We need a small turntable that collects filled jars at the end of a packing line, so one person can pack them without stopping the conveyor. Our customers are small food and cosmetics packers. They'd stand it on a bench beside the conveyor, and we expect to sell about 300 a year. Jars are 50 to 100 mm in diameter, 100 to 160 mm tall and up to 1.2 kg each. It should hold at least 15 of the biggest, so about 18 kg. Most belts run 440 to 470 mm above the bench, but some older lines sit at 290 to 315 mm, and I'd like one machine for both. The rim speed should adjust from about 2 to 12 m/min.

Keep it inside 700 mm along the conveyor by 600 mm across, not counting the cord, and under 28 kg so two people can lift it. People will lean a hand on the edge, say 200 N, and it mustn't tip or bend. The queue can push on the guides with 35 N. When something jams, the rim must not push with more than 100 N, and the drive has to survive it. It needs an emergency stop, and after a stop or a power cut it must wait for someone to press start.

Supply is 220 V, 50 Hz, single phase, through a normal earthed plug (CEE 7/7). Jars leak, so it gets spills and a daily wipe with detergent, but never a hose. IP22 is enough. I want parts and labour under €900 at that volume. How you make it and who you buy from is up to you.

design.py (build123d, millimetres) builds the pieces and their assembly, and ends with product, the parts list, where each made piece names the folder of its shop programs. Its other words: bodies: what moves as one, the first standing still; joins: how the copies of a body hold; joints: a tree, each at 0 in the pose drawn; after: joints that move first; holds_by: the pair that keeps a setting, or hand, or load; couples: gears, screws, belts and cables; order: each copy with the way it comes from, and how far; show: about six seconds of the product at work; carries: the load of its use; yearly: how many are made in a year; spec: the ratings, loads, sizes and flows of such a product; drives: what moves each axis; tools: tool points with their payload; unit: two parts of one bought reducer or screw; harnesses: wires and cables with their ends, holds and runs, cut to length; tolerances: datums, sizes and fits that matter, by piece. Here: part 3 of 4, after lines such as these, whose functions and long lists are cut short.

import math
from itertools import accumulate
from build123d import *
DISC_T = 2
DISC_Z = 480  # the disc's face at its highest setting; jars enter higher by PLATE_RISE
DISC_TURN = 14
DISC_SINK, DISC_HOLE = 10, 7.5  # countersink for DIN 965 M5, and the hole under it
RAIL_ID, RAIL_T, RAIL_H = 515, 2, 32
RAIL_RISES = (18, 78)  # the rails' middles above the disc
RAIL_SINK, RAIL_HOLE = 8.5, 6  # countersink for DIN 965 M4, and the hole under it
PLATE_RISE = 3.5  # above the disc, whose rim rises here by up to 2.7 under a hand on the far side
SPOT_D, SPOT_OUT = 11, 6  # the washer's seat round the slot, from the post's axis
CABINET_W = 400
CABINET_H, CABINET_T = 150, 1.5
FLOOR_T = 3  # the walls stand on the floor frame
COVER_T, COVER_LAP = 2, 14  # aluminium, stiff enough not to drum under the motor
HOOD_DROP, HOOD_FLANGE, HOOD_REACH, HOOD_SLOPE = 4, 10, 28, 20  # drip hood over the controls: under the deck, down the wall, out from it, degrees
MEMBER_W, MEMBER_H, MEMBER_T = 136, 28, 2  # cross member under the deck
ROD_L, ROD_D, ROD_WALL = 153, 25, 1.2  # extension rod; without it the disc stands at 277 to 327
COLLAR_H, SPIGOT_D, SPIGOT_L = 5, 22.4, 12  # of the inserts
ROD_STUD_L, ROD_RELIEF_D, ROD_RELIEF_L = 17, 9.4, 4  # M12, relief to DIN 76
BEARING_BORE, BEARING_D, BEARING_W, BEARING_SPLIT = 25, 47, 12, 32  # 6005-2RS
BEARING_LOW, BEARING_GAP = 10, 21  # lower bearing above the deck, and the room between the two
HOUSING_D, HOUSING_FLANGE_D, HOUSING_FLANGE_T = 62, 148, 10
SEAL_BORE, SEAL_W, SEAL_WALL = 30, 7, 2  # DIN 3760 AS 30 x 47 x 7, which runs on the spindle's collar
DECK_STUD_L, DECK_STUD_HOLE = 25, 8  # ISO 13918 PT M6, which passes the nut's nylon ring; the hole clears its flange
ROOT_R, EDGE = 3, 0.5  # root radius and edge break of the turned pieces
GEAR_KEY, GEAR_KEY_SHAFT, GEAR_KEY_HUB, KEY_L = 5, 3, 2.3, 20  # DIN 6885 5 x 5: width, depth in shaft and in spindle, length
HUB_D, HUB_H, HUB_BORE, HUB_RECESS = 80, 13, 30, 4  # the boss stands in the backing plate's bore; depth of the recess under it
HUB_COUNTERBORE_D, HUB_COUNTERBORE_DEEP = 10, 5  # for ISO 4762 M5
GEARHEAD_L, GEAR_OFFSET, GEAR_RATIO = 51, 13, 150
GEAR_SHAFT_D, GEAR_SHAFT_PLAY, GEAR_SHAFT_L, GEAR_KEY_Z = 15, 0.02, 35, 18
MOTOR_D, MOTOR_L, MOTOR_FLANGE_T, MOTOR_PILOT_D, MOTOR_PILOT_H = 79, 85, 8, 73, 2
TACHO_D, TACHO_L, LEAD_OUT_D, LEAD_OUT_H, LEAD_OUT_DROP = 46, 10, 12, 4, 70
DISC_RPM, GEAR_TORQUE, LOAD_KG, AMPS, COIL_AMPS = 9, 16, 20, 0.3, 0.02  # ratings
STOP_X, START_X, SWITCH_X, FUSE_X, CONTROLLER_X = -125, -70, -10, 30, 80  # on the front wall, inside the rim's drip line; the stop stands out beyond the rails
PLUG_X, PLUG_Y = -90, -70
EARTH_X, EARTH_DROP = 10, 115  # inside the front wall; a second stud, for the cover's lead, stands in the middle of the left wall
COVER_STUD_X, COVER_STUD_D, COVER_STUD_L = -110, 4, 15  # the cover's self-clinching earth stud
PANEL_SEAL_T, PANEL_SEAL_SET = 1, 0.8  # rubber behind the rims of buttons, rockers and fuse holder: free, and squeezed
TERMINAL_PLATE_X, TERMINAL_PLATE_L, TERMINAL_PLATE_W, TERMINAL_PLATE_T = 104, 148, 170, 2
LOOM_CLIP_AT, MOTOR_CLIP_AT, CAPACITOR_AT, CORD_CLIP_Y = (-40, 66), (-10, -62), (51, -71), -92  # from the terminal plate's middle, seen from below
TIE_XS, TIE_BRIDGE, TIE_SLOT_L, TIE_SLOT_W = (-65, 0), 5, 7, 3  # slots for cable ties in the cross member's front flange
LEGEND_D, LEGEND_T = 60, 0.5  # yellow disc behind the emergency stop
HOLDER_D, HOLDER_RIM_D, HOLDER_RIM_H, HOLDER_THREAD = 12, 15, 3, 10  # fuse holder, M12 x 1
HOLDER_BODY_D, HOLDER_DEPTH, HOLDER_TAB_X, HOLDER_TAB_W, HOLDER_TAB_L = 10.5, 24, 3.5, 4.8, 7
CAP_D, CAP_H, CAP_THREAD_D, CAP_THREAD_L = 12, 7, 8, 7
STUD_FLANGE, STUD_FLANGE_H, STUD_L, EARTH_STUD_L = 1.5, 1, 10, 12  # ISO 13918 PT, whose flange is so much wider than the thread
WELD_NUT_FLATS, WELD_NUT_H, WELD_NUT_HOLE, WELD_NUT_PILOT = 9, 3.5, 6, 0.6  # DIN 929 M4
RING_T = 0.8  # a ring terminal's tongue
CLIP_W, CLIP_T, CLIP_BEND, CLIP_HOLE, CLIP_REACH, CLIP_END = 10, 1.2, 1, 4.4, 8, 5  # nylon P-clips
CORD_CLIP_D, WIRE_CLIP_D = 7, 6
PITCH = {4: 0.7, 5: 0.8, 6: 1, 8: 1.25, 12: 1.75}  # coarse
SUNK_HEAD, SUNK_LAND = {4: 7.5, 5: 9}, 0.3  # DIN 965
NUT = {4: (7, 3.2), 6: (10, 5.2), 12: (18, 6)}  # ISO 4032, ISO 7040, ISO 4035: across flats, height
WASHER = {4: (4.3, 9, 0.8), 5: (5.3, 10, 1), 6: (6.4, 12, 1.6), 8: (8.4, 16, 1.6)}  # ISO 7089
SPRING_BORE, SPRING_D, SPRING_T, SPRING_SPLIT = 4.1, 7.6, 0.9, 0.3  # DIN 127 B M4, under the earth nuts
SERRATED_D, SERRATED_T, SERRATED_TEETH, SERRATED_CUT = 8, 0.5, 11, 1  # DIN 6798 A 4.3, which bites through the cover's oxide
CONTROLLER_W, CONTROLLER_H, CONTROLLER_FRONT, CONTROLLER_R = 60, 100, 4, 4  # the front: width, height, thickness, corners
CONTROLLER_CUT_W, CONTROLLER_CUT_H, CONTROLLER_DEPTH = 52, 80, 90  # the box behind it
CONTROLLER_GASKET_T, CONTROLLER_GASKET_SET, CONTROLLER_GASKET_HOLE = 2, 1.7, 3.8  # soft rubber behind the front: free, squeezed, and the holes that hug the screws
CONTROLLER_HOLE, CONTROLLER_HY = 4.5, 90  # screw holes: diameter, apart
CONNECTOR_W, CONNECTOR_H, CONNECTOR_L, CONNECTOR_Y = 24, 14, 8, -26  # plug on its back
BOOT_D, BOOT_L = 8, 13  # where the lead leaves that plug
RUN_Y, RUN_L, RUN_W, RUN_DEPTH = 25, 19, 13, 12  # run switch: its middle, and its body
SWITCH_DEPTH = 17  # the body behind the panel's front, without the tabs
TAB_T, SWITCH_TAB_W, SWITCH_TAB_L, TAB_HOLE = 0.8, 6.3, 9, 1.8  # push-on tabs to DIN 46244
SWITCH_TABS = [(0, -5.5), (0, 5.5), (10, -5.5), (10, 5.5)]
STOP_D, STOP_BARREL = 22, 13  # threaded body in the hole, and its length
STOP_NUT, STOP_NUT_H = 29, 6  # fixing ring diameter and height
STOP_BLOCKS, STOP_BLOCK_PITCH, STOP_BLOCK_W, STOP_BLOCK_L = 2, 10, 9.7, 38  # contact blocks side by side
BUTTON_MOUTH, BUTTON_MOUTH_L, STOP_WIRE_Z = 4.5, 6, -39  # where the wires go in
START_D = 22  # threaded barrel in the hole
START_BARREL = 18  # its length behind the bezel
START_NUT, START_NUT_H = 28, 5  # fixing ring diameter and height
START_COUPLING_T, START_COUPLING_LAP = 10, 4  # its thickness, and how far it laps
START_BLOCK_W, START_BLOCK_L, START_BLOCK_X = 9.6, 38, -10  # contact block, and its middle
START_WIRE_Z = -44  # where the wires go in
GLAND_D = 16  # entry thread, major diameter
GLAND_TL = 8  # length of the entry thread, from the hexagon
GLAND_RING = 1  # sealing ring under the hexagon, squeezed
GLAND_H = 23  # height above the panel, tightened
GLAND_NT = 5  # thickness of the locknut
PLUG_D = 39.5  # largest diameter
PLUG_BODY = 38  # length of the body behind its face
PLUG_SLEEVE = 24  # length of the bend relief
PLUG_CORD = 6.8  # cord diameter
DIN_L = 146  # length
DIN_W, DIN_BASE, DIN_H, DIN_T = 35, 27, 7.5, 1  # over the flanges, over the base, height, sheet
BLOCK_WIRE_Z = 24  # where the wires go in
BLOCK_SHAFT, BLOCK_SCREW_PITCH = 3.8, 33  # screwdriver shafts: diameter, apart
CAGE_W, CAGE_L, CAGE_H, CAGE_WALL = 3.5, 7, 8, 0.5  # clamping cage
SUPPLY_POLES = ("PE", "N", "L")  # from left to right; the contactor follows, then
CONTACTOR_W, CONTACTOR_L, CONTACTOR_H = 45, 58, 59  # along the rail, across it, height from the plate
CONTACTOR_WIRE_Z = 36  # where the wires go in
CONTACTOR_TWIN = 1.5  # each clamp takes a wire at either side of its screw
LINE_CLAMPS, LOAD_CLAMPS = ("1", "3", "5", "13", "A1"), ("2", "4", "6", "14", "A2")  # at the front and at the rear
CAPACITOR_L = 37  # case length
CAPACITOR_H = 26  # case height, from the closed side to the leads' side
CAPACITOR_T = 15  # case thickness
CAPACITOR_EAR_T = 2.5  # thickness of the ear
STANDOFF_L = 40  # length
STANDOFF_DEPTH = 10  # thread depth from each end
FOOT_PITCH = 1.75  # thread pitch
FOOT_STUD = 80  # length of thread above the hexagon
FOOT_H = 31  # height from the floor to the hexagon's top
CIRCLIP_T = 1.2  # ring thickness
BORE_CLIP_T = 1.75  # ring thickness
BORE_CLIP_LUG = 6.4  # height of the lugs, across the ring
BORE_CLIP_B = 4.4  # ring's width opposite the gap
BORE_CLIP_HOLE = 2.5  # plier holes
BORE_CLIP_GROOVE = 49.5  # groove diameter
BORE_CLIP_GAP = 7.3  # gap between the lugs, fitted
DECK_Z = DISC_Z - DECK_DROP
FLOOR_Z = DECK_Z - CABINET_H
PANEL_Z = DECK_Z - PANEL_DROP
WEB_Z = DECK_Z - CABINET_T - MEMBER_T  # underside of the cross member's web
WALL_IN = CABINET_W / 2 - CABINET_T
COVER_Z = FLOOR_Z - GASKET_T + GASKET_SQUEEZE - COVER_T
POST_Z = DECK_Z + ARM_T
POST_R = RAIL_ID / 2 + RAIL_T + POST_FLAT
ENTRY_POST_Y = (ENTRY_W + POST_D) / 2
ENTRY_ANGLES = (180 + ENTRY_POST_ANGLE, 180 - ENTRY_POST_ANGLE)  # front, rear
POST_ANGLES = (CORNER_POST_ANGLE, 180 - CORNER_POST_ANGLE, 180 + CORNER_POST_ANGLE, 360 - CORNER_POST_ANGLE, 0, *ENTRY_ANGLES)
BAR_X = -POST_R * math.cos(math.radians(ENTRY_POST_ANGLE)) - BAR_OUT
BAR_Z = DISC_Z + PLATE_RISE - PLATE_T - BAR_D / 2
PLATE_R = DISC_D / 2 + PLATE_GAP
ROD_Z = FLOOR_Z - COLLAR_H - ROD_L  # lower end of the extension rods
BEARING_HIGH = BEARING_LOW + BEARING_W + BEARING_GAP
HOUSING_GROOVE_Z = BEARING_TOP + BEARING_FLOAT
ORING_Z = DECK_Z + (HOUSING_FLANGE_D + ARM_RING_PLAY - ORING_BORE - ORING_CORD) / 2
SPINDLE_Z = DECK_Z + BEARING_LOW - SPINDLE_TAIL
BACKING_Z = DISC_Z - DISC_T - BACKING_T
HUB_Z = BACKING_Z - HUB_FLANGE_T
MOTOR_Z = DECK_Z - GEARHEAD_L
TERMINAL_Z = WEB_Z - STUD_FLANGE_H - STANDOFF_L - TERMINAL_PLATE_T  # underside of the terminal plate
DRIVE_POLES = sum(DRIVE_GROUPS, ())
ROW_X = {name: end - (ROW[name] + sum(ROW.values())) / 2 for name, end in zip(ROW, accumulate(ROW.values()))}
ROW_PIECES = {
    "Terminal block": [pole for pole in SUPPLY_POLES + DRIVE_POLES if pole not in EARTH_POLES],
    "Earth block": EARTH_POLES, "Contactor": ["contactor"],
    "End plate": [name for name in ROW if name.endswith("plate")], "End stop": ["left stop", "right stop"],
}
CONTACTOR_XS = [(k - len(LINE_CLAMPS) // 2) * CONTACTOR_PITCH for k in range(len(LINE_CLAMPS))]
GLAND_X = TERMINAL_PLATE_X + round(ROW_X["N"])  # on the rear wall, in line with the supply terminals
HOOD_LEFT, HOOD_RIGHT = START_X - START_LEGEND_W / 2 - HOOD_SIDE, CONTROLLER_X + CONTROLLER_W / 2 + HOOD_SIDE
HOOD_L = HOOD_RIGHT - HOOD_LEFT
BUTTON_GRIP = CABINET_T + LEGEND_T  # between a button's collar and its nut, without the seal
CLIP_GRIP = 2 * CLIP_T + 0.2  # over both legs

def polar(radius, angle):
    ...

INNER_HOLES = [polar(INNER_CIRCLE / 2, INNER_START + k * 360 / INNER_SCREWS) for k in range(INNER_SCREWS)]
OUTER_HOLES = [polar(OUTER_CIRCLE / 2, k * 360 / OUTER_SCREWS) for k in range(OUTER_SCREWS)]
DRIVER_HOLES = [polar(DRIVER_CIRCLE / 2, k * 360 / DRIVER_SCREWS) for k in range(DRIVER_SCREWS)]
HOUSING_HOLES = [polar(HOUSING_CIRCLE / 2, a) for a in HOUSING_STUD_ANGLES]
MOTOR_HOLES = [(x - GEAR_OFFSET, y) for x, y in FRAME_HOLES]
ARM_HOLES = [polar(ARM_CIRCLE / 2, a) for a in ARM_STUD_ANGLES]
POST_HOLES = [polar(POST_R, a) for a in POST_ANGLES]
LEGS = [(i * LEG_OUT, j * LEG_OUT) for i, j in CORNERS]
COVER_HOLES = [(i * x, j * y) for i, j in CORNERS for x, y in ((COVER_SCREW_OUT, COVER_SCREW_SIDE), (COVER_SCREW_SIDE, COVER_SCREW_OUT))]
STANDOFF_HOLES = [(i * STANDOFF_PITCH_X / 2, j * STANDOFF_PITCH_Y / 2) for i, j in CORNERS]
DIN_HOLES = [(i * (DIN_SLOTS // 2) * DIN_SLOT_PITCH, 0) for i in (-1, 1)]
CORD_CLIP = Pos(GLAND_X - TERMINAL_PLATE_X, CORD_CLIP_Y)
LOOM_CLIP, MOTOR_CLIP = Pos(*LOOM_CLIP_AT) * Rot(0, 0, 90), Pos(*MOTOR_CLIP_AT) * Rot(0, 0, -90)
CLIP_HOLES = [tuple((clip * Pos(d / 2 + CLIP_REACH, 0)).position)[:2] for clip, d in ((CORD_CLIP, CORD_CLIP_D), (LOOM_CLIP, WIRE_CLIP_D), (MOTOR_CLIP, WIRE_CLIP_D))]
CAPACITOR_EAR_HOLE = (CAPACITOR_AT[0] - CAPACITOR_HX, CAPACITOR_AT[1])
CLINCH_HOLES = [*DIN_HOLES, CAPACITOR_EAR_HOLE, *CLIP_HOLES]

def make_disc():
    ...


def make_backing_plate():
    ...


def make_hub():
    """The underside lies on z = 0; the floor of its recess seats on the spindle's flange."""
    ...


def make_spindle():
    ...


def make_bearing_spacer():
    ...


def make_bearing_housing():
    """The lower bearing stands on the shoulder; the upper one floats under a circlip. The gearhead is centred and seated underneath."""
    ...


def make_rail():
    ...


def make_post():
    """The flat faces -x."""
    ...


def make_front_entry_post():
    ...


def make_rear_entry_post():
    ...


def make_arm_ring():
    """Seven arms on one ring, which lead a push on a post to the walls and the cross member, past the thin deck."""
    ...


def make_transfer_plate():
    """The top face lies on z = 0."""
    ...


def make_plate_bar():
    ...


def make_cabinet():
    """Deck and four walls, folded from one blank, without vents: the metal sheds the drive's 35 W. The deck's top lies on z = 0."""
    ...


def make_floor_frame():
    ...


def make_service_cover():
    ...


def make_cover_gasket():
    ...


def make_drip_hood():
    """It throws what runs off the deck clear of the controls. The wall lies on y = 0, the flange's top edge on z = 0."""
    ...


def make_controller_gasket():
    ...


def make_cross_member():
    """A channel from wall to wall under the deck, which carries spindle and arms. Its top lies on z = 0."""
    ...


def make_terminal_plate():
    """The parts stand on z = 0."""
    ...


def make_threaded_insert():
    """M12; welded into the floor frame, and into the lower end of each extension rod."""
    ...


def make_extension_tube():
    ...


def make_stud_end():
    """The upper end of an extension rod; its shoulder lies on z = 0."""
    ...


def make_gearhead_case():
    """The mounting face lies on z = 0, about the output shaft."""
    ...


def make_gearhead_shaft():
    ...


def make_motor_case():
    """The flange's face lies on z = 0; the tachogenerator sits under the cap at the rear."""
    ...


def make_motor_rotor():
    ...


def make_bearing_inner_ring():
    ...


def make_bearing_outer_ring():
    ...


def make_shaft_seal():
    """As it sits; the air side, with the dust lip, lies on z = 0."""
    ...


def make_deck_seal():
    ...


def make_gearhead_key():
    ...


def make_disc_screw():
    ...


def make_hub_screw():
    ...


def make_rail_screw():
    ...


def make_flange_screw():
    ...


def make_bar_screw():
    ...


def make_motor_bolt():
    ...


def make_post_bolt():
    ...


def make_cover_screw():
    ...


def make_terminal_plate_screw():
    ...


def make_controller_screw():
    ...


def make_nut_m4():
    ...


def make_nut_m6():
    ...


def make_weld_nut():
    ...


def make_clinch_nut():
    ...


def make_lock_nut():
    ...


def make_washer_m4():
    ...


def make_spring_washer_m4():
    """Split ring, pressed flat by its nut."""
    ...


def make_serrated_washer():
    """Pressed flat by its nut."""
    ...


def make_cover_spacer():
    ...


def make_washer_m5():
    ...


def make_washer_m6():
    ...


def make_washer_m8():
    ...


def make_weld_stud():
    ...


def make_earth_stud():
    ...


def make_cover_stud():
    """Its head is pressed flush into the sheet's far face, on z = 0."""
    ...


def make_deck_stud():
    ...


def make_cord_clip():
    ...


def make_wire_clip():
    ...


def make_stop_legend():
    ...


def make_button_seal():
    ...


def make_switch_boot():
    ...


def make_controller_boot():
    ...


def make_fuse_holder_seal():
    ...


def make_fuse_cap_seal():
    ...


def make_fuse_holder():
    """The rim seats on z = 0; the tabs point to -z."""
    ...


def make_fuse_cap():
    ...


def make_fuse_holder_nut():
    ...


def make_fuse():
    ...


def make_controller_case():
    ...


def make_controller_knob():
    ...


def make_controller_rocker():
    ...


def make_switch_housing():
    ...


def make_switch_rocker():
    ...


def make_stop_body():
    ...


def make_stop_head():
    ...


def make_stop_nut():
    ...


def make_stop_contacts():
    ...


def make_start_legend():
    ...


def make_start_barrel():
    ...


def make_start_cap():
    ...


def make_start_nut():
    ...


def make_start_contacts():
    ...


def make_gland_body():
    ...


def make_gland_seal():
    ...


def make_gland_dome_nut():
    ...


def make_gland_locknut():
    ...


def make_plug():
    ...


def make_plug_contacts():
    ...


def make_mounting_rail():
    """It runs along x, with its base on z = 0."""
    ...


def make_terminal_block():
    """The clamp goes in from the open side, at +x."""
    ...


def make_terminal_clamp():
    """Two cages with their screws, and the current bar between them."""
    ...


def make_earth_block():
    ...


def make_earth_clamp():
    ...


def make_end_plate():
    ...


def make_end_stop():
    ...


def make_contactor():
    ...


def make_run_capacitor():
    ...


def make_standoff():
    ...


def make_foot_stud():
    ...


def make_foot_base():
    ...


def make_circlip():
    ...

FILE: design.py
def make_housing_circlip():
    outer = BORE_CLIP_GROOVE / 2  # it presses on the groove's floor
    reach, across = outer - BORE_CLIP_LUG + BORE_CLIP_HOLE, BORE_CLIP_GAP / 2 + BORE_CLIP_HOLE  # to a plier hole: from the axis, and from the gap's middle
    turn = math.degrees(math.asin(across / reach))
    with BuildPart() as ring:
        with BuildSketch() as flat:
            Circle(outer + BORE_CLIP_B)
            with Locations((0, -0.2 * BORE_CLIP_B)):
                Circle(outer - 0.8 * BORE_CLIP_B, mode=Mode.SUBTRACT)  # off centre: the ring thins towards its lugs
            with Locations(Rot(0, 0, turn)), Locations((-BORE_CLIP_GAP / 4, -outer)):
                Rectangle(2 * BORE_CLIP_HOLE + BORE_CLIP_GAP / 2, 2 * BORE_CLIP_LUG)
            mirror(about=Plane.YZ)
            Circle(outer, mode=Mode.INTERSECT)
            Rectangle(BORE_CLIP_GAP, 2 * outer, align=(Align.CENTER, Align.MAX), mode=Mode.SUBTRACT)
            fillet(flat.vertices(), 0.2 * BORE_CLIP_B)
            with Locations(polar(reach, 270 - turn), polar(reach, 270 + turn)):
                Circle(BORE_CLIP_HOLE / 2, mode=Mode.SUBTRACT)  # for the pliers
        extrude(amount=BORE_CLIP_T)
    return ring.part


# Places


def on_wall(x, y, z, normal, turn=0):
    """A part on an upright wall: its z along the normal and, before it is turned, its y upward."""
    return Plane(origin=(x, y, z), x_dir=(-normal[1], normal[0], 0), z_dir=normal).location * Rot(0, 0, turn)


def on_front(x, turn=0):
    return on_wall(x, -CABINET_W / 2, PANEL_Z, (0, -1, 0), turn)


def hanging(x, y, z):
    """A part that stands on a face that looks down."""
    return Pos(x, y, z) * Rot(180, 0, 0)


def lift(z):
    return Pos(0, 0, z)


def sunk(d, countersink):
    """How far a countersunk head lies below the face."""
    return (countersink - SUNK_HEAD[d]) / 2 - SUNK_LAND


TABLE = Rot(0, 0, DISC_TURN)
UPRIGHT_KEY = Rot(0, 90, 0)
AT_CONTROLLER = on_front(CONTROLLER_X) * lift(CONTROLLER_GASKET_SET)
AT_SWITCH = on_front(SWITCH_X, 90) * lift(PANEL_SEAL_SET)
AT_STOP_LEGEND = on_front(STOP_X) * lift(PANEL_SEAL_SET)
AT_STOP = AT_STOP_LEGEND * lift(LEGEND_T)
AT_START_LEGEND = on_front(START_X) * lift(PANEL_SEAL_SET)
AT_START = AT_START_LEGEND * lift(LEGEND_T)
AT_FUSE = on_front(FUSE_X) * lift(PANEL_SEAL_SET)
AT_GLAND = on_wall(GLAND_X, CABINET_W / 2, PANEL_Z, (0, 1, 0))
AT_PLUG = on_wall(PLUG_X, PLUG_Y, PLUG_D / 2, (1, 0, 0))
AT_TERMINALS = hanging(TERMINAL_PLATE_X, 0, TERMINAL_Z)
AT_CAPACITOR = AT_TERMINALS * Pos(*CAPACITOR_AT)
EARTH_STUDS = [on_wall(EARTH_X, -WALL_IN, DECK_Z - EARTH_DROP, (0, 1, 0)), on_wall(-WALL_IN, 0, DECK_Z - EARTH_DROP, (1, 0, 0))]
AT_COVER_STUD = Pos(COVER_STUD_X, 0, COVER_Z)
EARTH_FEET = [*[stud * lift(STUD_FLANGE_H) for stud in EARTH_STUDS], AT_COVER_STUD * lift(COVER_T + SERRATED_T)]  # each takes a nut, on which the ring terminal lies
EARTH_SEATS = [foot * lift(NUT[4][1] + RING_T) for foot in EARTH_FEET]  # each takes a washer, a spring washer and a nut
STANDOFF_STUDS = [hanging(TERMINAL_PLATE_X + x, y, WEB_Z) for x, y in STANDOFF_HOLES]
PLATE_SCREW_SEATS = [Pos(x, y, z) for holes, z in ((STANDOFF_HOLES, 0), (DIN_HOLES, DIN_T), ([CAPACITOR_EAR_HOLE], CAPACITOR_EAR_T), (CLIP_HOLES, CLIP_GRIP)) for x, y in holes]
CONTROLLER_HOLES = [on_front(CONTROLLER_X) * Pos(0, j * CONTROLLER_HY / 2) for j in (-1, 1)]
M6_SEATS = [Pos(x, y, z) for holes, z in ((HOUSING_HOLES, DECK_Z + HOUSING_FLANGE_T), (ARM_HOLES, POST_Z)) for x, y in holes]  # each takes a washer and a nut
MOTOR_SEATS = [hanging(x, y, MOTOR_Z - MOTOR_FLANGE_T) for x, y in MOTOR_HOLES]
POST_SEATS = [hanging(x, y, DECK_Z) for x, y in POST_HOLES]
BAR_SEATS = [on_wall(BAR_X, j * (ENTRY_POST_Y + SPOT_OUT), BAR_Z, (0, j, 0)) for j in (-1, 1)]

BEARING_PLACES = [lift(DECK_Z + z) for z in (BEARING_LOW, BEARING_HIGH)]
RAIL_SCREW_PLACES = [Rot(0, 0, a) * Location((RAIL_ID / 2 + sunk(4, RAIL_SINK), 0, DISC_Z + rise), (0, -90, 0)) for rise in RAIL_RISES for a in POST_ANGLES]


def round_rim(angles, z):
    return [Rot(0, 0, a) * Pos(POST_R, 0, z) for a in angles]


def level(points, z):
    return [Pos(x, y, z) for x, y in points]


def in_row(piece):
    return [AT_TERMINALS * Pos(ROW_X[name], 0) for name in ROW_PIECES[piece]]


def copies(piece, places, base=Location(), rise=0):
    return [base * place * lift(rise) * piece for place in places]


if __name__ == "__main__":
    assembly = Compound(children=[
        lift(DECK_Z) * make_cabinet(),  # Cabinet-1
        lift(FLOOR_Z) * make_floor_frame(),  # Floor frame-1
        *copies(make_threaded_insert(), level(LEGS, FLOOR_Z - COLLAR_H) + level(LEGS, ROD_Z)),  # Threaded insert
        *copies(make_extension_tube(), level(LEGS, ROD_Z + COLLAR_H)),  # Extension tube
        *copies(make_stud_end(), level(LEGS, ROD_Z + ROD_L)),  # Stud end
        *copies(make_lock_nut(), level(LEGS, ROD_Z - NUT[12][1])),  # Lock nut
        *copies(make_foot_stud(), level(LEGS, FOOT_H)),  # Foot stud
        *copies(make_foot_base(), level(LEGS, FOOT_H)),  # Foot base
        lift(COVER_Z) * make_service_cover(),  # Service cover-1
        lift(COVER_Z + COVER_T) * make_cover_gasket(),  # Cover gasket-1
        *copies(make_cover_spacer(), level(COVER_HOLES, COVER_Z + COVER_T)),  # Cover spacer
        AT_COVER_STUD * make_cover_stud(),  # Cover stud-1
        AT_COVER_STUD * lift(COVER_T) * make_serrated_washer(),  # Serrated washer-1
        *copies(make_cover_screw(), [hanging(x, y, COVER_Z) for x, y in COVER_HOLES]),  # Cover screw
        Pos(HOOD_LEFT + HOOD_L / 2, -CABINET_W / 2, DECK_Z - HOOD_DROP) * make_drip_hood(),  # Drip hood-1
        lift(DECK_Z - CABINET_T) * make_cross_member(),  # Cross member-1
        *copies(make_deck_stud(), level(HOUSING_HOLES + ARM_HOLES, DECK_Z)),  # Deck stud
        lift(DECK_Z) * make_bearing_housing(),  # Bearing housing-1
        lift(ORING_Z) * make_deck_seal(),  # Deck seal-1
        *copies(make_bearing_outer_ring(), BEARING_PLACES),  # Bearing outer ring
        *copies(make_bearing_inner_ring(), BEARING_PLACES),  # Bearing inner ring
        lift(DECK_Z + BEARING_LOW + BEARING_W) * make_bearing_spacer(),  # Bearing spacer-1
        lift(DECK_Z + HOUSING_GROOVE_Z) * make_housing_circlip(),  # Housing circlip-1
        hanging(0, 0, DECK_Z + HOUSING_GROOVE_Z + BORE_CLIP_T + SEAL_W) * make_shaft_seal(),  # Shaft seal-1
        TABLE * lift(SPINDLE_Z) * make_spindle(),  # Spindle-1
        TABLE * lift(DECK_Z + BEARING_LOW - CIRCLIP_T) * make_circlip(),  # Circlip-1
        TABLE * lift(HUB_Z) * make_hub(),  # Hub-1
        *copies(make_flange_screw(), level(DRIVER_HOLES, HUB_Z + HUB_H - HUB_COUNTERBORE_DEEP), TABLE),  # Flange screw
        TABLE * lift(BACKING_Z) * make_backing_plate(),  # Backing plate-1
        TABLE * lift(DISC_Z - DISC_T) * make_disc(),  # Disc-1
        *copies(make_hub_screw(), level(INNER_HOLES, DISC_Z - sunk(5, DISC_SINK)), TABLE),  # Hub screw
        *copies(make_disc_screw(), level(OUTER_HOLES, DISC_Z - sunk(5, DISC_SINK)), TABLE),  # Disc screw
        lift(DECK_Z) * make_gearhead_case(),  # Gearhead case-1
        TABLE * lift(DECK_Z) * make_gearhead_shaft(),  # Gearhead shaft-1
        TABLE * Pos(GEAR_SHAFT_D / 2 - GEAR_KEY_SHAFT, 0, DECK_Z + GEAR_KEY_Z) * UPRIGHT_KEY * make_gearhead_key(),  # Gearhead key-1
        Pos(-GEAR_OFFSET, 0, MOTOR_Z) * make_motor_case(),  # Motor case-1
        Pos(-GEAR_OFFSET, 0, MOTOR_Z) * make_motor_rotor(),  # Motor rotor-1
        *copies(make_washer_m5(), BAR_SEATS),  # Washer M5
        *copies(make_motor_bolt(), MOTOR_SEATS, rise=WASHER[6][2]),  # Motor bolt
        lift(DECK_Z) * make_arm_ring(),  # Arm ring-1
        *copies(make_washer_m6(), M6_SEATS + MOTOR_SEATS),  # Washer M6
        *copies(make_nut_m6(), M6_SEATS, rise=WASHER[6][2]),  # Nut M6
        *copies(make_post(), round_rim(POST_ANGLES[:-2], POST_Z)),  # Post
        *copies(make_front_entry_post(), round_rim(ENTRY_ANGLES[:1], POST_Z)),  # Front entry post
        *copies(make_rear_entry_post(), round_rim(ENTRY_ANGLES[1:], POST_Z)),  # Rear entry post
        *copies(make_washer_m8(), POST_SEATS),  # Washer M8
        *copies(make_post_bolt(), POST_SEATS, rise=WASHER[8][2]),  # Post bolt
        *copies(make_rail(), [lift(DISC_Z + rise) for rise in RAIL_RISES]),  # Rail
        *copies(make_rail_screw(), RAIL_SCREW_PLACES),  # Rail screw
        Pos(-PLATE_R, 0, DISC_Z + PLATE_RISE) * make_transfer_plate(),  # Transfer plate-1
        Location((BAR_X, 0, BAR_Z), (90, 0, 0)) * make_plate_bar(),  # Plate bar-1
        *copies(make_bar_screw(), BAR_SEATS, rise=WASHER[5][2]),  # Bar screw
        AT_CONTROLLER * make_controller_case(),  # Controller case-1
        AT_CONTROLLER * make_controller_knob(),  # Controller knob-1
        AT_CONTROLLER * make_controller_rocker(),  # Controller rocker-1
        AT_CONTROLLER * Pos(0, RUN_Y, CONTROLLER_FRONT + PANEL_SEAL_SET) * make_controller_boot(),  # Controller boot-1
        AT_CONTROLLER * lift(-CONTROLLER_GASKET_T) * make_controller_gasket(),  # Controller gasket-1
        *copies(make_controller_screw(), CONTROLLER_HOLES, rise=CONTROLLER_GASKET_SET + CONTROLLER_FRONT),  # Controller screw
        *copies(make_weld_nut(), [hole * hanging(0, 0, -CABINET_T) for hole in CONTROLLER_HOLES] + level(COVER_HOLES, FLOOR_Z + FLOOR_T)),  # Weld nut
        AT_SWITCH * make_switch_housing(),  # Switch housing-1
        AT_SWITCH * make_switch_rocker(),  # Switch rocker-1
        AT_SWITCH * make_switch_boot(),  # Switch boot-1
        *copies(make_button_seal(), [AT_STOP_LEGEND, AT_START_LEGEND], rise=-PANEL_SEAL_T),  # Button seal
        AT_STOP_LEGEND * make_stop_legend(),  # Stop legend-1
        AT_STOP * make_stop_body(),  # Stop body-1
        AT_STOP * make_stop_head(),  # Stop head-1
        AT_STOP * lift(-PANEL_SEAL_SET) * make_stop_nut(),  # Stop nut-1
        AT_STOP * make_stop_contacts(),  # Stop contacts-1
        AT_START_LEGEND * make_start_legend(),  # Start legend-1
        AT_START * make_start_barrel(),  # Start barrel-1
        AT_START * make_start_cap(),  # Start cap-1
        AT_START * lift(-PANEL_SEAL_SET) * make_start_nut(),  # Start nut-1
        AT_START * make_start_contacts(),  # Start contacts-1
        AT_FUSE * make_fuse_holder(),  # Fuse holder-1
        AT_FUSE * lift(-PANEL_SEAL_T) * make_fuse_holder_seal(),  # Fuse holder seal-1
        AT_FUSE * hanging(0, 0, -PANEL_SEAL_SET - CABINET_T) * make_fuse_holder_nut(),  # Fuse holder nut-1
        AT_FUSE * make_fuse(),  # Fuse-1
        AT_FUSE * make_fuse_cap(),  # Fuse cap-1
        AT_FUSE * lift(HOLDER_RIM_H - PANEL_SEAL_SET / 2) * make_fuse_cap_seal(),  # Fuse cap seal-1
        AT_GLAND * make_gland_body(),  # Gland body-1
        AT_GLAND * make_gland_seal(),  # Gland seal-1
        AT_GLAND * make_gland_dome_nut(),  # Gland dome nut-1
        AT_GLAND * make_gland_locknut(),  # Gland locknut-1
        AT_PLUG * make_plug(),  # Plug-1
        AT_PLUG * make_plug_contacts(),  # Plug contacts-1
        *copies(make_earth_stud(), EARTH_STUDS),  # Earth stud
        *copies(make_washer_m4(), EARTH_SEATS),  # Washer M4
        *copies(make_spring_washer_m4(), EARTH_SEATS, rise=WASHER[4][2]),  # Spring washer M4
        *copies(make_nut_m4(), [place for foot, seat in zip(EARTH_FEET, EARTH_SEATS) for place in (foot, seat * lift(WASHER[4][2] + SPRING_T))]),  # Nut M4
        *copies(make_weld_stud(), STANDOFF_STUDS),  # Weld stud
        *copies(make_standoff(), STANDOFF_STUDS, rise=STUD_FLANGE_H),  # Standoff
        AT_TERMINALS * make_terminal_plate(),  # Terminal plate-1
        *copies(make_clinch_nut(), [hanging(x, y, -TERMINAL_PLATE_T) for x, y in CLINCH_HOLES], AT_TERMINALS),  # Clinch nut
        AT_TERMINALS * make_mounting_rail(),  # Mounting rail-1
        *copies(make_terminal_block(), in_row("Terminal block")),  # Terminal block
        *copies(make_terminal_clamp(), in_row("Terminal block")),  # Terminal clamp
        *copies(make_earth_block(), in_row("Earth block")),  # Earth block
        *copies(make_earth_clamp(), in_row("Earth block")),  # Earth clamp
        *copies(make_end_plate(), in_row("End plate")),  # End plate
        *copies(make_end_stop(), in_row("End stop")),  # End stop
        *copies(make_contactor(), in_row("Contactor")),  # Contactor
        AT_CAPACITOR * make_run_capacitor(),  # Run capacitor-1
        AT_TERMINALS * CORD_CLIP * make_cord_clip(),  # Cord clip-1
        *copies(make_wire_clip(), [LOOM_CLIP, MOTOR_CLIP], AT_TERMINALS),  # Wire clip
        *copies(make_terminal_plate_screw(), PLATE_SCREW_SEATS, AT_TERMINALS),  # Terminal plate screw
    ])


def names(piece, last, first=1):
    return [f"{piece}-{k}" for k in range(first, last + 1)]


def thread(male, d, start, end, pitch=None):
    return {"male": male, "d": d, "pitch": pitch or PITCH[d], "from": [0, 0, start], "to": [0, 0, end]}


def spot(place, x=0, y=0, z=0):
    """A point of a placed part, in the product's frame."""
    return [round(v, 3) for v in (place * Pos(x, y, z)).position]


def way(place, x=0, y=0, z=0):
    return [round(b - a, 3) for a, b in zip(spot(place), spot(place, x, y, z))]


def made(folder, material="stainless steel 304", finish="brushed stainless steel", **more):
    return {"folder": folder, "material": material, "finish": finish, **more}


def unit(name, material, finish, grams, **more):
    return {"bought": name, "material": material, "finish": finish, "grams": grams, **more}


def a2(name, **more):
    return {"bought": name, "material": "stainless steel 304", "finish": "stainless steel", **more}


def put(what, direction, travel):
    return {"put": [what] if isinstance(what, str) else what, "from": direction, "travel": travel}


def from_inside(what, direction, travel):
    """It comes up through the service opening, and then along the direction."""
    return {"put": [what] if isinstance(what, str) else what, "path": [[travel * v for v in direction], [0, 0, -CABINET_H]]}


ABOVE, BELOW, FRONT, REAR, RIGHT = [0, 0, 1], [0, 0, -1], [0, -1, 0], [0, 1, 0], [1, 0, 0]
POSTS = [*names("Post", 5), "Front entry post-1", "Rear entry post-1"]
DECK_STUDS = names("Deck stud", len(M6_SEATS))
COVER_NUTS = names("Weld nut", 2 + len(COVER_HOLES), 3)
ROW_COPIES = {name: f"{piece}-{k}" for piece, places in ROW_PIECES.items() for k, name in enumerate(places, 1)}
CLAMP_COPIES = {pole: ROW_COPIES[pole].replace("block", "clamp") for pole in SUPPLY_POLES + DRIVE_POLES}
DEGREES_A_MM = 360 / FOOT_PITCH
GEAR_MOTOR = (f"induction gear motor 25 W 220 V, 80 mm frame, with tachogenerator, thermal cut-out on leads of its own, "
              f"and high-torque {GEAR_RATIO}:1 gearbox for {GEAR_TORQUE} N m, {GEAR_SHAFT_D} mm keyed shaft")
CONTROLLER = "panel speed controller for AC gear motor 25 W, 230 V, with a splash cap on its rocker"
SWITCH = "lit rocker switch 32 x 25, cut-out 30.2 x 22.2, 2-pole, 16 A, 230 V, with splash cap"
STOP = "emergency stop button 22 mm, 40 mm head, twist release, 2 NC"
HOLDER = "panel fuse holder 5 x 20, M12 x 1, 6.3 A 250 V, sealed"
GLAND = "nylon cable gland M16 x 1.5, tightened on a 6.8 mm cord"
PLUG = "earthed mains plug CEE 7/7, 10 A 250 V, moulded on its cord"
START = "industrial push button 22 mm, momentary, flush, 1 NO"
TERMINAL = "feed-through screw terminal 2.5 mm2 for 35 mm rail, 5.2 wide"
EARTH_TERMINAL = "protective earth screw terminal 2.5 mm2 for 35 mm rail, 5.2 wide, green-yellow"
FOOT = "levelling foot M12 x 80, base 60, rubber pad, 500 kg"


def tabs(copy, width, place, points, z):
    """Push-on receptacles on tabs that point to -z of a placed part."""
    x, y = (sum(v) / len(points) for v in zip(*points))
    return {"on": copy, "by": f"spade {width}", "at": spot(place, x, y, z), "out": way(place, z=-1), "row": way(place, y=1),
            "pins": {str(k): spot(place, *p, z) for k, p in enumerate(points, 1)}}


def fuse_tab(side):
    return tabs("Fuse holder-1", HOLDER_TAB_W, AT_FUSE, [(side * HOLDER_TAB_X, 0)], -HOLDER_DEPTH - HOLDER_TAB_L / 2)


def switch_tabs(*which):
    return tabs("Switch housing-1", SWITCH_TAB_W, AT_SWITCH, [SWITCH_TABS[k] for k in which], -SWITCH_DEPTH - SWITCH_TAB_L / 2)


def stop_clamps(side):
    return {"on": "Stop contacts-1", "by": "ferrule", "at": spot(AT_STOP, 0, side * STOP_BLOCK_L / 2, STOP_WIRE_Z),
            "out": way(AT_STOP, y=side), "row": RIGHT, "pitch": STOP_BLOCK_PITCH}


def start_clamp(side):
    return {"on": "Start contacts-1", "by": "ferrule", "at": spot(AT_START, START_BLOCK_X, side * START_BLOCK_L / 2, START_WIRE_Z), "out": way(AT_START, y=side)}


def rail_clamps(copy, xs, y, z):
    """Ferrules in a row of clamps on the mounting rail; xs names each with its place."""
    return {"on": copy, "by": "ferrule", "at": spot(AT_TERMINALS, sum(xs.values()) / len(xs), y, z), "out": FRONT if y > 0 else REAR, "row": RIGHT,
            "pins": {name: spot(AT_TERMINALS, x, y, z) for name, x in xs.items()}}


def poles(side, *which):
    """Terminal blocks, from the front (1) or the rear (-1)."""
    return rail_clamps(CLAMP_COPIES[which[len(which) // 2]], {pole: ROW_X[pole] for pole in which}, side * (BLOCK_SCREW_PITCH + CAGE_L) / 2, BLOCK_WIRE_Z)


def contactor_clamps(*which, aside=0):
    side, clamps = (1, LINE_CLAMPS) if which[0] in LINE_CLAMPS else (-1, LOAD_CLAMPS)
    xs = {name: ROW_X["contactor"] + x + aside for name, x in zip(clamps, CONTACTOR_XS) if name in which}
    return rail_clamps("Contactor-1", xs, side * CONTACTOR_L / 2, CONTACTOR_WIRE_Z)


def earth_ring(copy, foot, out):
    return {"on": copy, "by": "ring M4", "at": spot(foot, z=NUT[4][1]), "out": out, "row": way(foot, z=1)}


def clipped(copy, place, d):
    return {"by": copy, "at": spot(AT_TERMINALS * place, z=CLIP_T + d / 2), "along": way(AT_TERMINALS * place, y=1)}


# Supply: 220 V 50 Hz, single phase, 0.3 A, class I, by cord and plug to terminals L, N and PE. There is no other supply.
#   L: fuse T 1 A, mains switch, emergency stop, contactor 1-2, terminal 2, speed controller.
#   N: mains switch, emergency stop, contactor 3-4, terminal 3, speed controller.
#   PE: terminal PE to the cabinet's earth stud; over the mounting rail to terminal E, and on to controller and motor frame.
#       A lead of its own joins the cabinet's second stud to the service cover's stud.
# Contactor coil, 220 V 0.02 A, behind the emergency stop: the start button feeds clamp 14 over terminal 1, and contact 13-14 then holds it.
#   The motor's thermal cut-out lies between 14 and A2. After an overload, an emergency stop or a power cut the disc waits for the start button.
# Motor, 25 W: from the controller's triac over terminals 6 (common), 7 (main winding) and 8 (auxiliary winding).
#   The controller switches the 1.5 uF run capacitor, on terminals 9 and 10, into the auxiliary lead.
# Tachogenerator: over terminals 4 and 5 to the controller's comparator; end plates and the earth block part them from the mains.
CORD_WAY = [
    *[[*polar(7 * k - PLUG_Y, 45 * k - 90), 4] for k in range(1, 11)],
    [110, 100, 4], [70, 180, 50], [GLAND_X, 230, 180], [GLAND_X, 250, 285],
]
COVER_LEAD_WAY = [[-180, 110, FLOOR_Z + 24], [-140, 155, FLOOR_Z + 18], [-100, 110, FLOOR_Z + 10]]  # a loop in the empty left bay
MOTOR_WIRES = [  # net, terminal, wire, current
    ("TG1", "4", "0.5 mm2 orange", 0), ("TG2", "5", "0.5 mm2 orange", 0), ("COM", "6", "0.5 mm2 black", AMPS),
    ("MAIN", "7", "0.5 mm2 white", AMPS), ("AUX", "8", "0.5 mm2 red", AMPS / 2), ("PE", "E", "0.75 mm2 green-yellow", 0),
]
CAPACITOR_WIRES = [("CAP1", "9", "0.5 mm2 grey", AMPS / 2), ("CAP2", "10", "0.5 mm2 grey", AMPS / 2)]
CONTROLLER_WIRES = [("L4", "2", "0.5 mm2 brown", AMPS), ("N4", "3", "0.5 mm2 blue", AMPS), *MOTOR_WIRES, *CAPACITOR_WIRES]


def lead(name, own_end, side, wires, more_ends=None, more_wires=(), **routing):
    """The wires that a bought unit comes with, each to its terminal block; more_wires go to more_ends."""
    ends = {"unit": {**own_end, "by": "lead"}, "rail": poles(side, *[wire[1] for wire in wires]), **(more_ends or {})}
    cores = [*[(net, f"rail.{pole}", *rest) for net, pole, *rest in wires], *more_wires]
    return {"name": name, "after": "Terminal plate screw-4", "ends": ends, **routing,
            "wires": [[net, f"unit.{k}", *rest] for k, (net, *rest) in enumerate(cores, 1)]}


HARNESSES = [
    {"name": "Mains cord", "after": "Terminal plate screw-4",
     "ends": {"plug": {"on": "Plug-1", "by": "mould", "at": spot(AT_PLUG, z=PLUG_BODY + PLUG_SLEEVE), "out": way(AT_PLUG, z=1)},
              "jacket": {"by": "strip", "at": spot(AT_TERMINALS * CORD_CLIP, y=38, z=21), "along": [0, -1, -0.45]},  # the sheath runs on past the clip, and lifts the cores off the plate
              **{pole: poles(-1, pole) for pole in SUPPLY_POLES}},
     "holds": {"gland": {"by": "Gland seal-1", "at": spot(AT_GLAND, z=GLAND_H / 2), "along": FRONT}, "clip": clipped("Cord clip-1", CORD_CLIP, CORD_CLIP_D)},
     "runs": [["plug", 1450, *CORD_WAY, "gland", 126, "clip", 42.5, "jacket"], ["jacket", 32, "L"], ["jacket", 30, "N"], ["jacket", 42, "PE"]],  # the earth core is the longest
     "cables": [{"kind": "3x0.75 mains cable", "d": PLUG_CORD, "from": "plug", "to": "jacket",
                 "cores": [["L", "1", "1", "brown", AMPS], ["N", "2", "2", "blue", AMPS], ["PE", "3", "3", "green-yellow", 0]]}],
     "wires": [["L", "jacket.1", "L.L", "0.75 mm2 brown", AMPS], ["N", "jacket.2", "N.N", "0.75 mm2 blue", AMPS],
               ["PE", "jacket.3", "PE.PE", "0.75 mm2 green-yellow"]]},
    {"name": "Supply loom", "after": "Terminal plate screw-4",
     "ends": {**{pole: poles(1, pole) for pole in SUPPLY_POLES}, "fuse": fuse_tab(1), "switch": switch_tabs(3),
              "stud": earth_ring("Earth stud-1", EARTH_FEET[0], ABOVE)},
     "holds": {"supply": {"at": [GLAND_X - 2, -52, PANEL_Z + 2], "along": FRONT}, "fork": {"at": [40, -105, PANEL_Z + 2], "along": FRONT}},
     "runs": [["PE", 29, "supply"], ["N", 28, "supply"], ["L", 30, "supply"], {"via": ["supply", 55, "fork"], "cover": "ties"},
              ["fork", 60, "fuse"], ["fork", 90, "switch"], ["fork", 115, "stud"]],
     "wires": [["L", "L.L", "fuse.1", "0.75 mm2 brown", AMPS], ["N", "N.N", "switch.1", "0.75 mm2 blue", AMPS],
               ["PE", "PE.PE", "stud.1", "0.75 mm2 green-yellow"]]},
    {"name": "Cover earth", "after": "Terminal plate screw-4",  # long enough to lay the cover on the bench with the lead on
     "ends": {"wall": earth_ring("Earth stud-2", EARTH_FEET[1], REAR), "cover": earth_ring("Cover stud-1", EARTH_FEET[2], REAR)},
     "runs": [["wall", 340, *COVER_LEAD_WAY, "cover"]],
     "wires": [["PE", "wall.1", "cover.1", "1.5 mm2 green-yellow"]]},
    {"name": "Fuse link", "after": "Fuse cap-1",
     "ends": {"fuse": fuse_tab(-1), "switch": switch_tabs(2)},
     "runs": [["fuse", 55, "switch"]],
     "wires": [["L1", "fuse.1", "switch.1", "0.75 mm2 brown", AMPS]]},
    {"name": "Stop feed", "after": "Fuse cap-1",
     "ends": {"switch": switch_tabs(1, 0), "stop": stop_clamps(-1)},
     "runs": [["switch", 150, [START_X, -152, PANEL_Z - 42], "stop"]],  # under the start button
     "wires": [["N2", "switch.1", "stop.1", "0.75 mm2 blue", AMPS], ["L2", "switch.2", "stop.2", "0.75 mm2 brown", AMPS]]},
    {"name": "Control loom", "after": "Terminal plate screw-4",  # the buttons' clamps take two wires each
     "ends": {"stop": stop_clamps(1), "start3": start_clamp(1), "start4": start_clamp(-1), "line": contactor_clamps("1", "3", "13", "A1"), "rail": poles(1, "1")},
     "holds": {**{f"tie{k}": {"tie": "Cross member-1", "at": [x, -(MEMBER_W + WIRE_CLIP_D) / 2, DECK_Z - CABINET_T - MEMBER_H + TIE_BRIDGE / 2], "along": RIGHT}
                  for k, x in enumerate(TIE_XS, 1)},
               "panel": {"at": [-102, -120, PANEL_Z + 45], "along": REAR}, "clip": clipped("Wire clip-1", LOOM_CLIP, WIRE_CLIP_D),
               "fork": {"at": [88, -64, PANEL_Z + 10], "along": [0.3, 0.5, -1]}},
     "runs": [["stop", 60, "panel"], ["start3", 55, "panel"], ["start4", 115, [-100, -157, PANEL_Z - 20], "panel"],  # clear of the screwdriver's way
              {"via": ["panel", 72, "tie1", 66, "tie2", 100, "clip", 32, "fork"], "cover": "sleeve"},  # against the flange's edge
              ["fork", 36, "line"], ["fork", 48, "rail"]],
     "wires": [["L3", "stop.2", "line.1", "0.75 mm2 brown", AMPS], ["N3", "stop.1", "line.3", "0.75 mm2 blue", AMPS],
               ["L3", "stop.2", "start3.1", "0.5 mm2 red", COIL_AMPS], ["L3", "start3.1", "line.13", "0.5 mm2 red", COIL_AMPS],
               ["RUN", "start4.1", "rail.1", "0.5 mm2 red", COIL_AMPS], ["N3", "stop.1", "line.A1", "0.5 mm2 blue", COIL_AMPS]]},
    {"name": "Contactor links", "after": "Terminal plate screw-4",
     "ends": {"load": contactor_clamps("2", "4", "14", aside=-CONTACTOR_TWIN), "rail": poles(-1, "1", "2", "3")},
     "runs": [["load", 54, "rail"]],
     "wires": [["L4", "load.2", "rail.2", "0.75 mm2 brown", AMPS], ["N4", "load.4", "rail.3", "0.75 mm2 blue", AMPS],
               ["RUN", "load.14", "rail.1", "0.5 mm2 red", COIL_AMPS]]},
    lead("Controller lead", {"on": "Controller case-1", "at": spot(AT_CONTROLLER, 0, CONNECTOR_Y, -CONTROLLER_DEPTH - CONNECTOR_L - BOOT_L), "out": REAR}, 1, CONTROLLER_WIRES,
         holds={"fork": {"at": [CONTROLLER_X + 30, -62, PANEL_Z - 20], "along": [1, 0.15, 0.3]}},
         runs=[{"via": ["unit", 47, "fork"], "cover": "sleeve"}, ["fork", 65, "rail"]]),

    lead("Motor lead", {"on": "Motor case-1", "at": [-GEAR_OFFSET, MOTOR_D / 2 + LEAD_OUT_H, MOTOR_Z - LEAD_OUT_DROP], "out": REAR}, -1, MOTOR_WIRES,
         more_ends={"coil": contactor_clamps("14", "A2", aside=CONTACTOR_TWIN)},
         more_wires=[("RUN", "coil.14", "0.5 mm2 violet", COIL_AMPS), ("COIL", "coil.A2", "0.5 mm2 violet", COIL_AMPS)],  # the thermal cut-out
         holds={"branch": {"at": [GLAND_X, 66, PANEL_Z - 15], "along": [1, 0, 0.4]}, "clip": clipped("Wire clip-2", MOTOR_CLIP, WIRE_CLIP_D),
                "fork": {"at": [126, 58, PANEL_Z + 10], "along": [1, -0.6, -0.6]}},
         runs=[{"via": ["unit", 85, "branch", 68, "clip", 40, "fork"], "cover": "sleeve"},  # under the mains cord
               ["fork", 40, "rail"], ["branch", 70, "coil"]]),
    lead("Capacitor leads", {"on": "Run capacitor-1", "at": spot(AT_CAPACITOR, 0, CAPACITOR_H / 2 - 1.5, CAPACITOR_T / 2), "out": FRONT, "row": RIGHT, "pitch": CAPACITOR_L / 2},
         -1, CAPACITOR_WIRES, runs=[["unit", 43, "rail"]]),
]

product = {
    "name": "Rotary accumulation table, 500 mm disc",
    "yearly": 300,
    "pieces": {
        "Cabinet": made("cabinet"),
        "Floor frame": made("floor_frame"),
        "Service cover": made("service_cover", "aluminium 5052-H32", "aluminium"),
        "Cover gasket": made("cover_gasket", "foam", "black rubber"),  # closed-cell EPDM, self-adhesive
        "Drip hood": made("drip_hood"),
        "Controller gasket": made("controller_gasket", "rubber EPDM", "black rubber"),  # 30 Shore A
        "Cross member": made("cross_member"),
        "Terminal plate": made("terminal_plate", "aluminium 5052-H32", "aluminium"),
        "Threaded insert": made("threaded_insert", threads=[thread(False, 12, 0, COLLAR_H + SPIGOT_L)]),
        "Extension tube": made("extension_tube"),
        "Stud end": made("stud_end", threads=[thread(True, 12, ROD_RELIEF_L, ROD_STUD_L)]),
        "Bearing housing": made("bearing_housing", "aluminium 6061-T6", "anodised aluminium"),
        "Spindle": made("spindle", "stainless steel 303", "stainless steel"),
        "Bearing spacer": made("bearing_spacer", "stainless steel 303", "stainless steel"),
        "Hub": made("hub", "aluminium 6061-T6", "anodised aluminium"),
        "Backing plate": made("backing_plate", "aluminium 6061-T6", "anodised aluminium"),
        "Disc": made("disc"),
        "Arm ring": made("arm_ring", "aluminium 6061-T6", "anodised aluminium"),
        "Post": made("post", finish="polished stainless steel"),
        "Front entry post": made("front_entry_post", finish="polished stainless steel"),
        "Rear entry post": made("rear_entry_post", finish="polished stainless steel"),
        "Rail": made("rail"),
        "Transfer plate": made("transfer_plate"),
        "Plate bar": made("plate_bar", finish="polished stainless steel"),
        "Motor case": unit(GEAR_MOTOR, "aluminium A380", "light grey paint", 1280),
        "Motor rotor": unit(GEAR_MOTOR, "steel C45", "steel", 400),
        "Gearhead case": unit(GEAR_MOTOR, "aluminium A380", "light grey paint", 880),
        "Gearhead shaft": unit(GEAR_MOTOR, "steel C45", "steel", 120),
        "Bearing outer ring": {"bought": "BEARING 6005"},
        "Bearing inner ring": {"bought": "BEARING 6005"},
        "Circlip": unit("shaft circlip DIN 471 25 x 1.2, groove 23.9 x 1.3", "spring steel", "blackened spring steel", 1.8, flexible=True),
        "Housing circlip": unit("bore circlip DIN 472 47 x 1.75, groove 49.5 x 1.85", "spring steel", "blackened spring steel", 6.5, flexible=True),
        "Deck seal": {"bought": "ORING 143x3", "material": "rubber NBR"},
        "Gearhead key": unit("parallel key DIN6885 A 5 x 5 x 20, steel C45", "steel C45", "bright steel", 3.7),
        "Shaft seal": unit("rotary shaft seal 30 x 47 x 7, type AS, nbr", "rubber NBR", "black rubber", 15.8),
        "Foot stud": unit(FOOT, "zinc steel", "zinc steel", 94.6, threads=[thread(True, 12, 0, FOOT_STUD)]),
        "Foot base": unit(FOOT, "pa6", "black plastic", 25.9),
        "Controller case": unit(CONTROLLER, "abs", "grey plastic", 190),
        "Controller knob": unit(CONTROLLER, "abs", "black plastic", 6),
        "Controller rocker": unit(CONTROLLER, "abs", "red plastic", 2.5),
        "Controller boot": unit(CONTROLLER, "silicone", "clear", 0.7),
        "Switch housing": unit(SWITCH, "pa66", "black plastic", 12),
        "Switch rocker": unit(SWITCH, "pc", "red plastic", 4),
        "Switch boot": unit(SWITCH, "silicone", "clear", 1.4),
        "Button seal": unit("panel sealing washer for a 22 mm device, 22 x 29.5 x 1", "rubber NBR", "black rubber", 0.4),
        "Stop body": unit(STOP, "pa6", "black plastic", 14, threads=[thread(True, STOP_D, -STOP_BARREL, -EDGE, 1.5)]),
        "Stop head": unit(STOP, "pa6", "red plastic", 14),
        "Stop nut": unit(STOP, "pa6", "grey plastic", 4, threads=[thread(False, STOP_D, -BUTTON_GRIP, -BUTTON_GRIP - STOP_NUT_H, 1.5)]),
        "Stop contacts": unit(STOP, "pa6", "grey plastic", 28),
        "Start barrel": unit(START, "pa66", "black plastic", 12, threads=[thread(True, START_D, -1, START_COUPLING_LAP - START_BARREL, 1.5)]),
        "Start cap": unit(START, "pc", "green plastic", 2.5),
        "Start nut": unit(START, "pa66", "grey plastic", 3, threads=[thread(False, START_D, -BUTTON_GRIP, -BUTTON_GRIP - START_NUT_H, 1.5)]),
        "Start contacts": unit(START, "pa66", "grey plastic", 19),
        "Start legend": unit("legend plate 30 x 45 for a 22 mm device, blank", "pvc", "black plastic", 0.7),
        "Stop legend": unit("yellow backing disc 60 mm for a 22 mm device, blank", "pvc", "yellow plastic", 1.7),
        "Fuse holder": unit(HOLDER, "bakelite", "black plastic", 5, threads=[
            thread(True, HOLDER_D, 0, -HOLDER_THREAD, 1), thread(False, CAP_THREAD_D, HOLDER_RIM_H - PANEL_SEAL_SET, HOLDER_RIM_H - CAP_THREAD_L - 2, 1)]),
        "Fuse holder seal": unit(HOLDER, "rubber NBR", "black rubber", 0.1),
        "Fuse cap seal": {"bought": "ORING 8x1", "material": "rubber NBR"},
        "Fuse holder nut": unit(HOLDER, "pa6", "black plastic", 0.3, threads=[thread(False, HOLDER_D, 0, HOLDER_RIM_H, 1)]),
        "Fuse cap": unit(HOLDER, "bakelite", "black plastic", 2, threads=[thread(True, CAP_THREAD_D, HOLDER_RIM_H, HOLDER_RIM_H - CAP_THREAD_L, 1)]),
        "Fuse": unit("glass fuse 5 x 20, T 1 A 250 V", "glass", "clear", 1),
        "Gland body": unit(GLAND, "pa6", "light grey", 3.3, threads=[thread(True, GLAND_D, GLAND_RING, GLAND_RING - GLAND_TL, 1.5)]),
        "Gland seal": unit(GLAND, "rubber", "black", 1),
        "Gland dome nut": unit(GLAND, "pa6", "light grey", 2.1),
        "Gland locknut": unit(GLAND, "pa6", "light grey", 1.3, threads=[thread(False, GLAND_D, -CABINET_T, -CABINET_T - GLAND_NT, 1.5)]),
        "Plug": unit(PLUG, "pvc", "black plastic", 31),  # without its cord
        "Plug contacts": unit(PLUG, "brass, nickel plated", "nickel", 7),
        "Mounting rail": unit(f"slotted DIN rail 35 x 7.5, IEC 60715, {DIN_L} long", "zinc steel", "zinc steel", 49),
        "Terminal block": unit(TERMINAL, "PA6-GF30 V0", "light grey plastic", 4),
        "Terminal clamp": unit(TERMINAL, "brass, nickel plated", "nickel", 3.5),
        "Earth block": unit(EARTH_TERMINAL, "PA6-GF30 V0", "#9bbf30 plastic", 4),
        "Earth clamp": unit(EARTH_TERMINAL, "brass, nickel plated", "nickel", 9),
        "End plate": unit("end plate for rail terminals 2.5 mm2", "PA6-GF30 V0", "light grey plastic", 2.5),
        "End stop": unit("end stop clip for 35 mm rail, 6 wide", "PA6-GF30 V0", "grey plastic", 4),
        "Contactor": unit("mini contactor 3-pole 9 A with 1 NO auxiliary contact, coil 220 V AC", "PA6-GF30 V0", "dark grey plastic", 180),
        "Run capacitor": unit("motor run capacitor 1.5 uF 450 V, flat case 37 x 26 x 15 with ear, leads", "abs filled with film and resin", "black plastic", 20),
        "Standoff": unit("hexagon standoff M4 x 40, female-female, 7 across flats, brass", "brass", "brass", 12.8, threads=[
            thread(False, 4, 0, STANDOFF_DEPTH), thread(False, 4, STANDOFF_L, STANDOFF_L - STANDOFF_DEPTH)]),
        "Cord clip": unit("nylon P-clip 7 mm, 10 wide, M4, black", "pa6", "black plastic", 0.7, flexible=True),
        "Wire clip": unit("nylon P-clip 6 mm, 10 wide, M4, black", "pa6", "black plastic", 0.6, flexible=True),
        "Weld stud": a2("weld stud M4 x 10, ISO 13918 PT, stainless A2", threads=[thread(True, 4, STUD_FLANGE_H, STUD_L)]),
        "Earth stud": a2("weld stud M4 x 12, ISO 13918 PT, stainless A2", threads=[thread(True, 4, STUD_FLANGE_H, EARTH_STUD_L)]),
        "Deck stud": a2(f"weld stud M6 x {DECK_STUD_L}, ISO 13918 PT, stainless A2", threads=[thread(True, 6, 2 * STUD_FLANGE_H, DECK_STUD_L)]),
        "Weld nut": a2("hexagon weld nut DIN 929 M4, stainless A2", threads=[thread(False, 4, -WELD_NUT_PILOT, WELD_NUT_H)]),
        # Disc, hub, flange, rail and bar screws, and motor and post bolts, go in with medium-strength thread locker, which also seals their threads.
        "Disc screw": a2("countersunk cross-head screw DIN 965 M5x8, stainless A2", threads=[thread(True, 5, -2.5, -8)]),
        "Hub screw": a2("countersunk cross-head screw DIN 965 M5x16, stainless A2", threads=[thread(True, 5, -2.5, -16)]),
        "Rail screw": a2("countersunk cross-head screw DIN 965 M4x10, stainless A2", threads=[thread(True, 4, -2.2, -10)]),
        "Flange screw": a2("ISO4762 M5x10"),
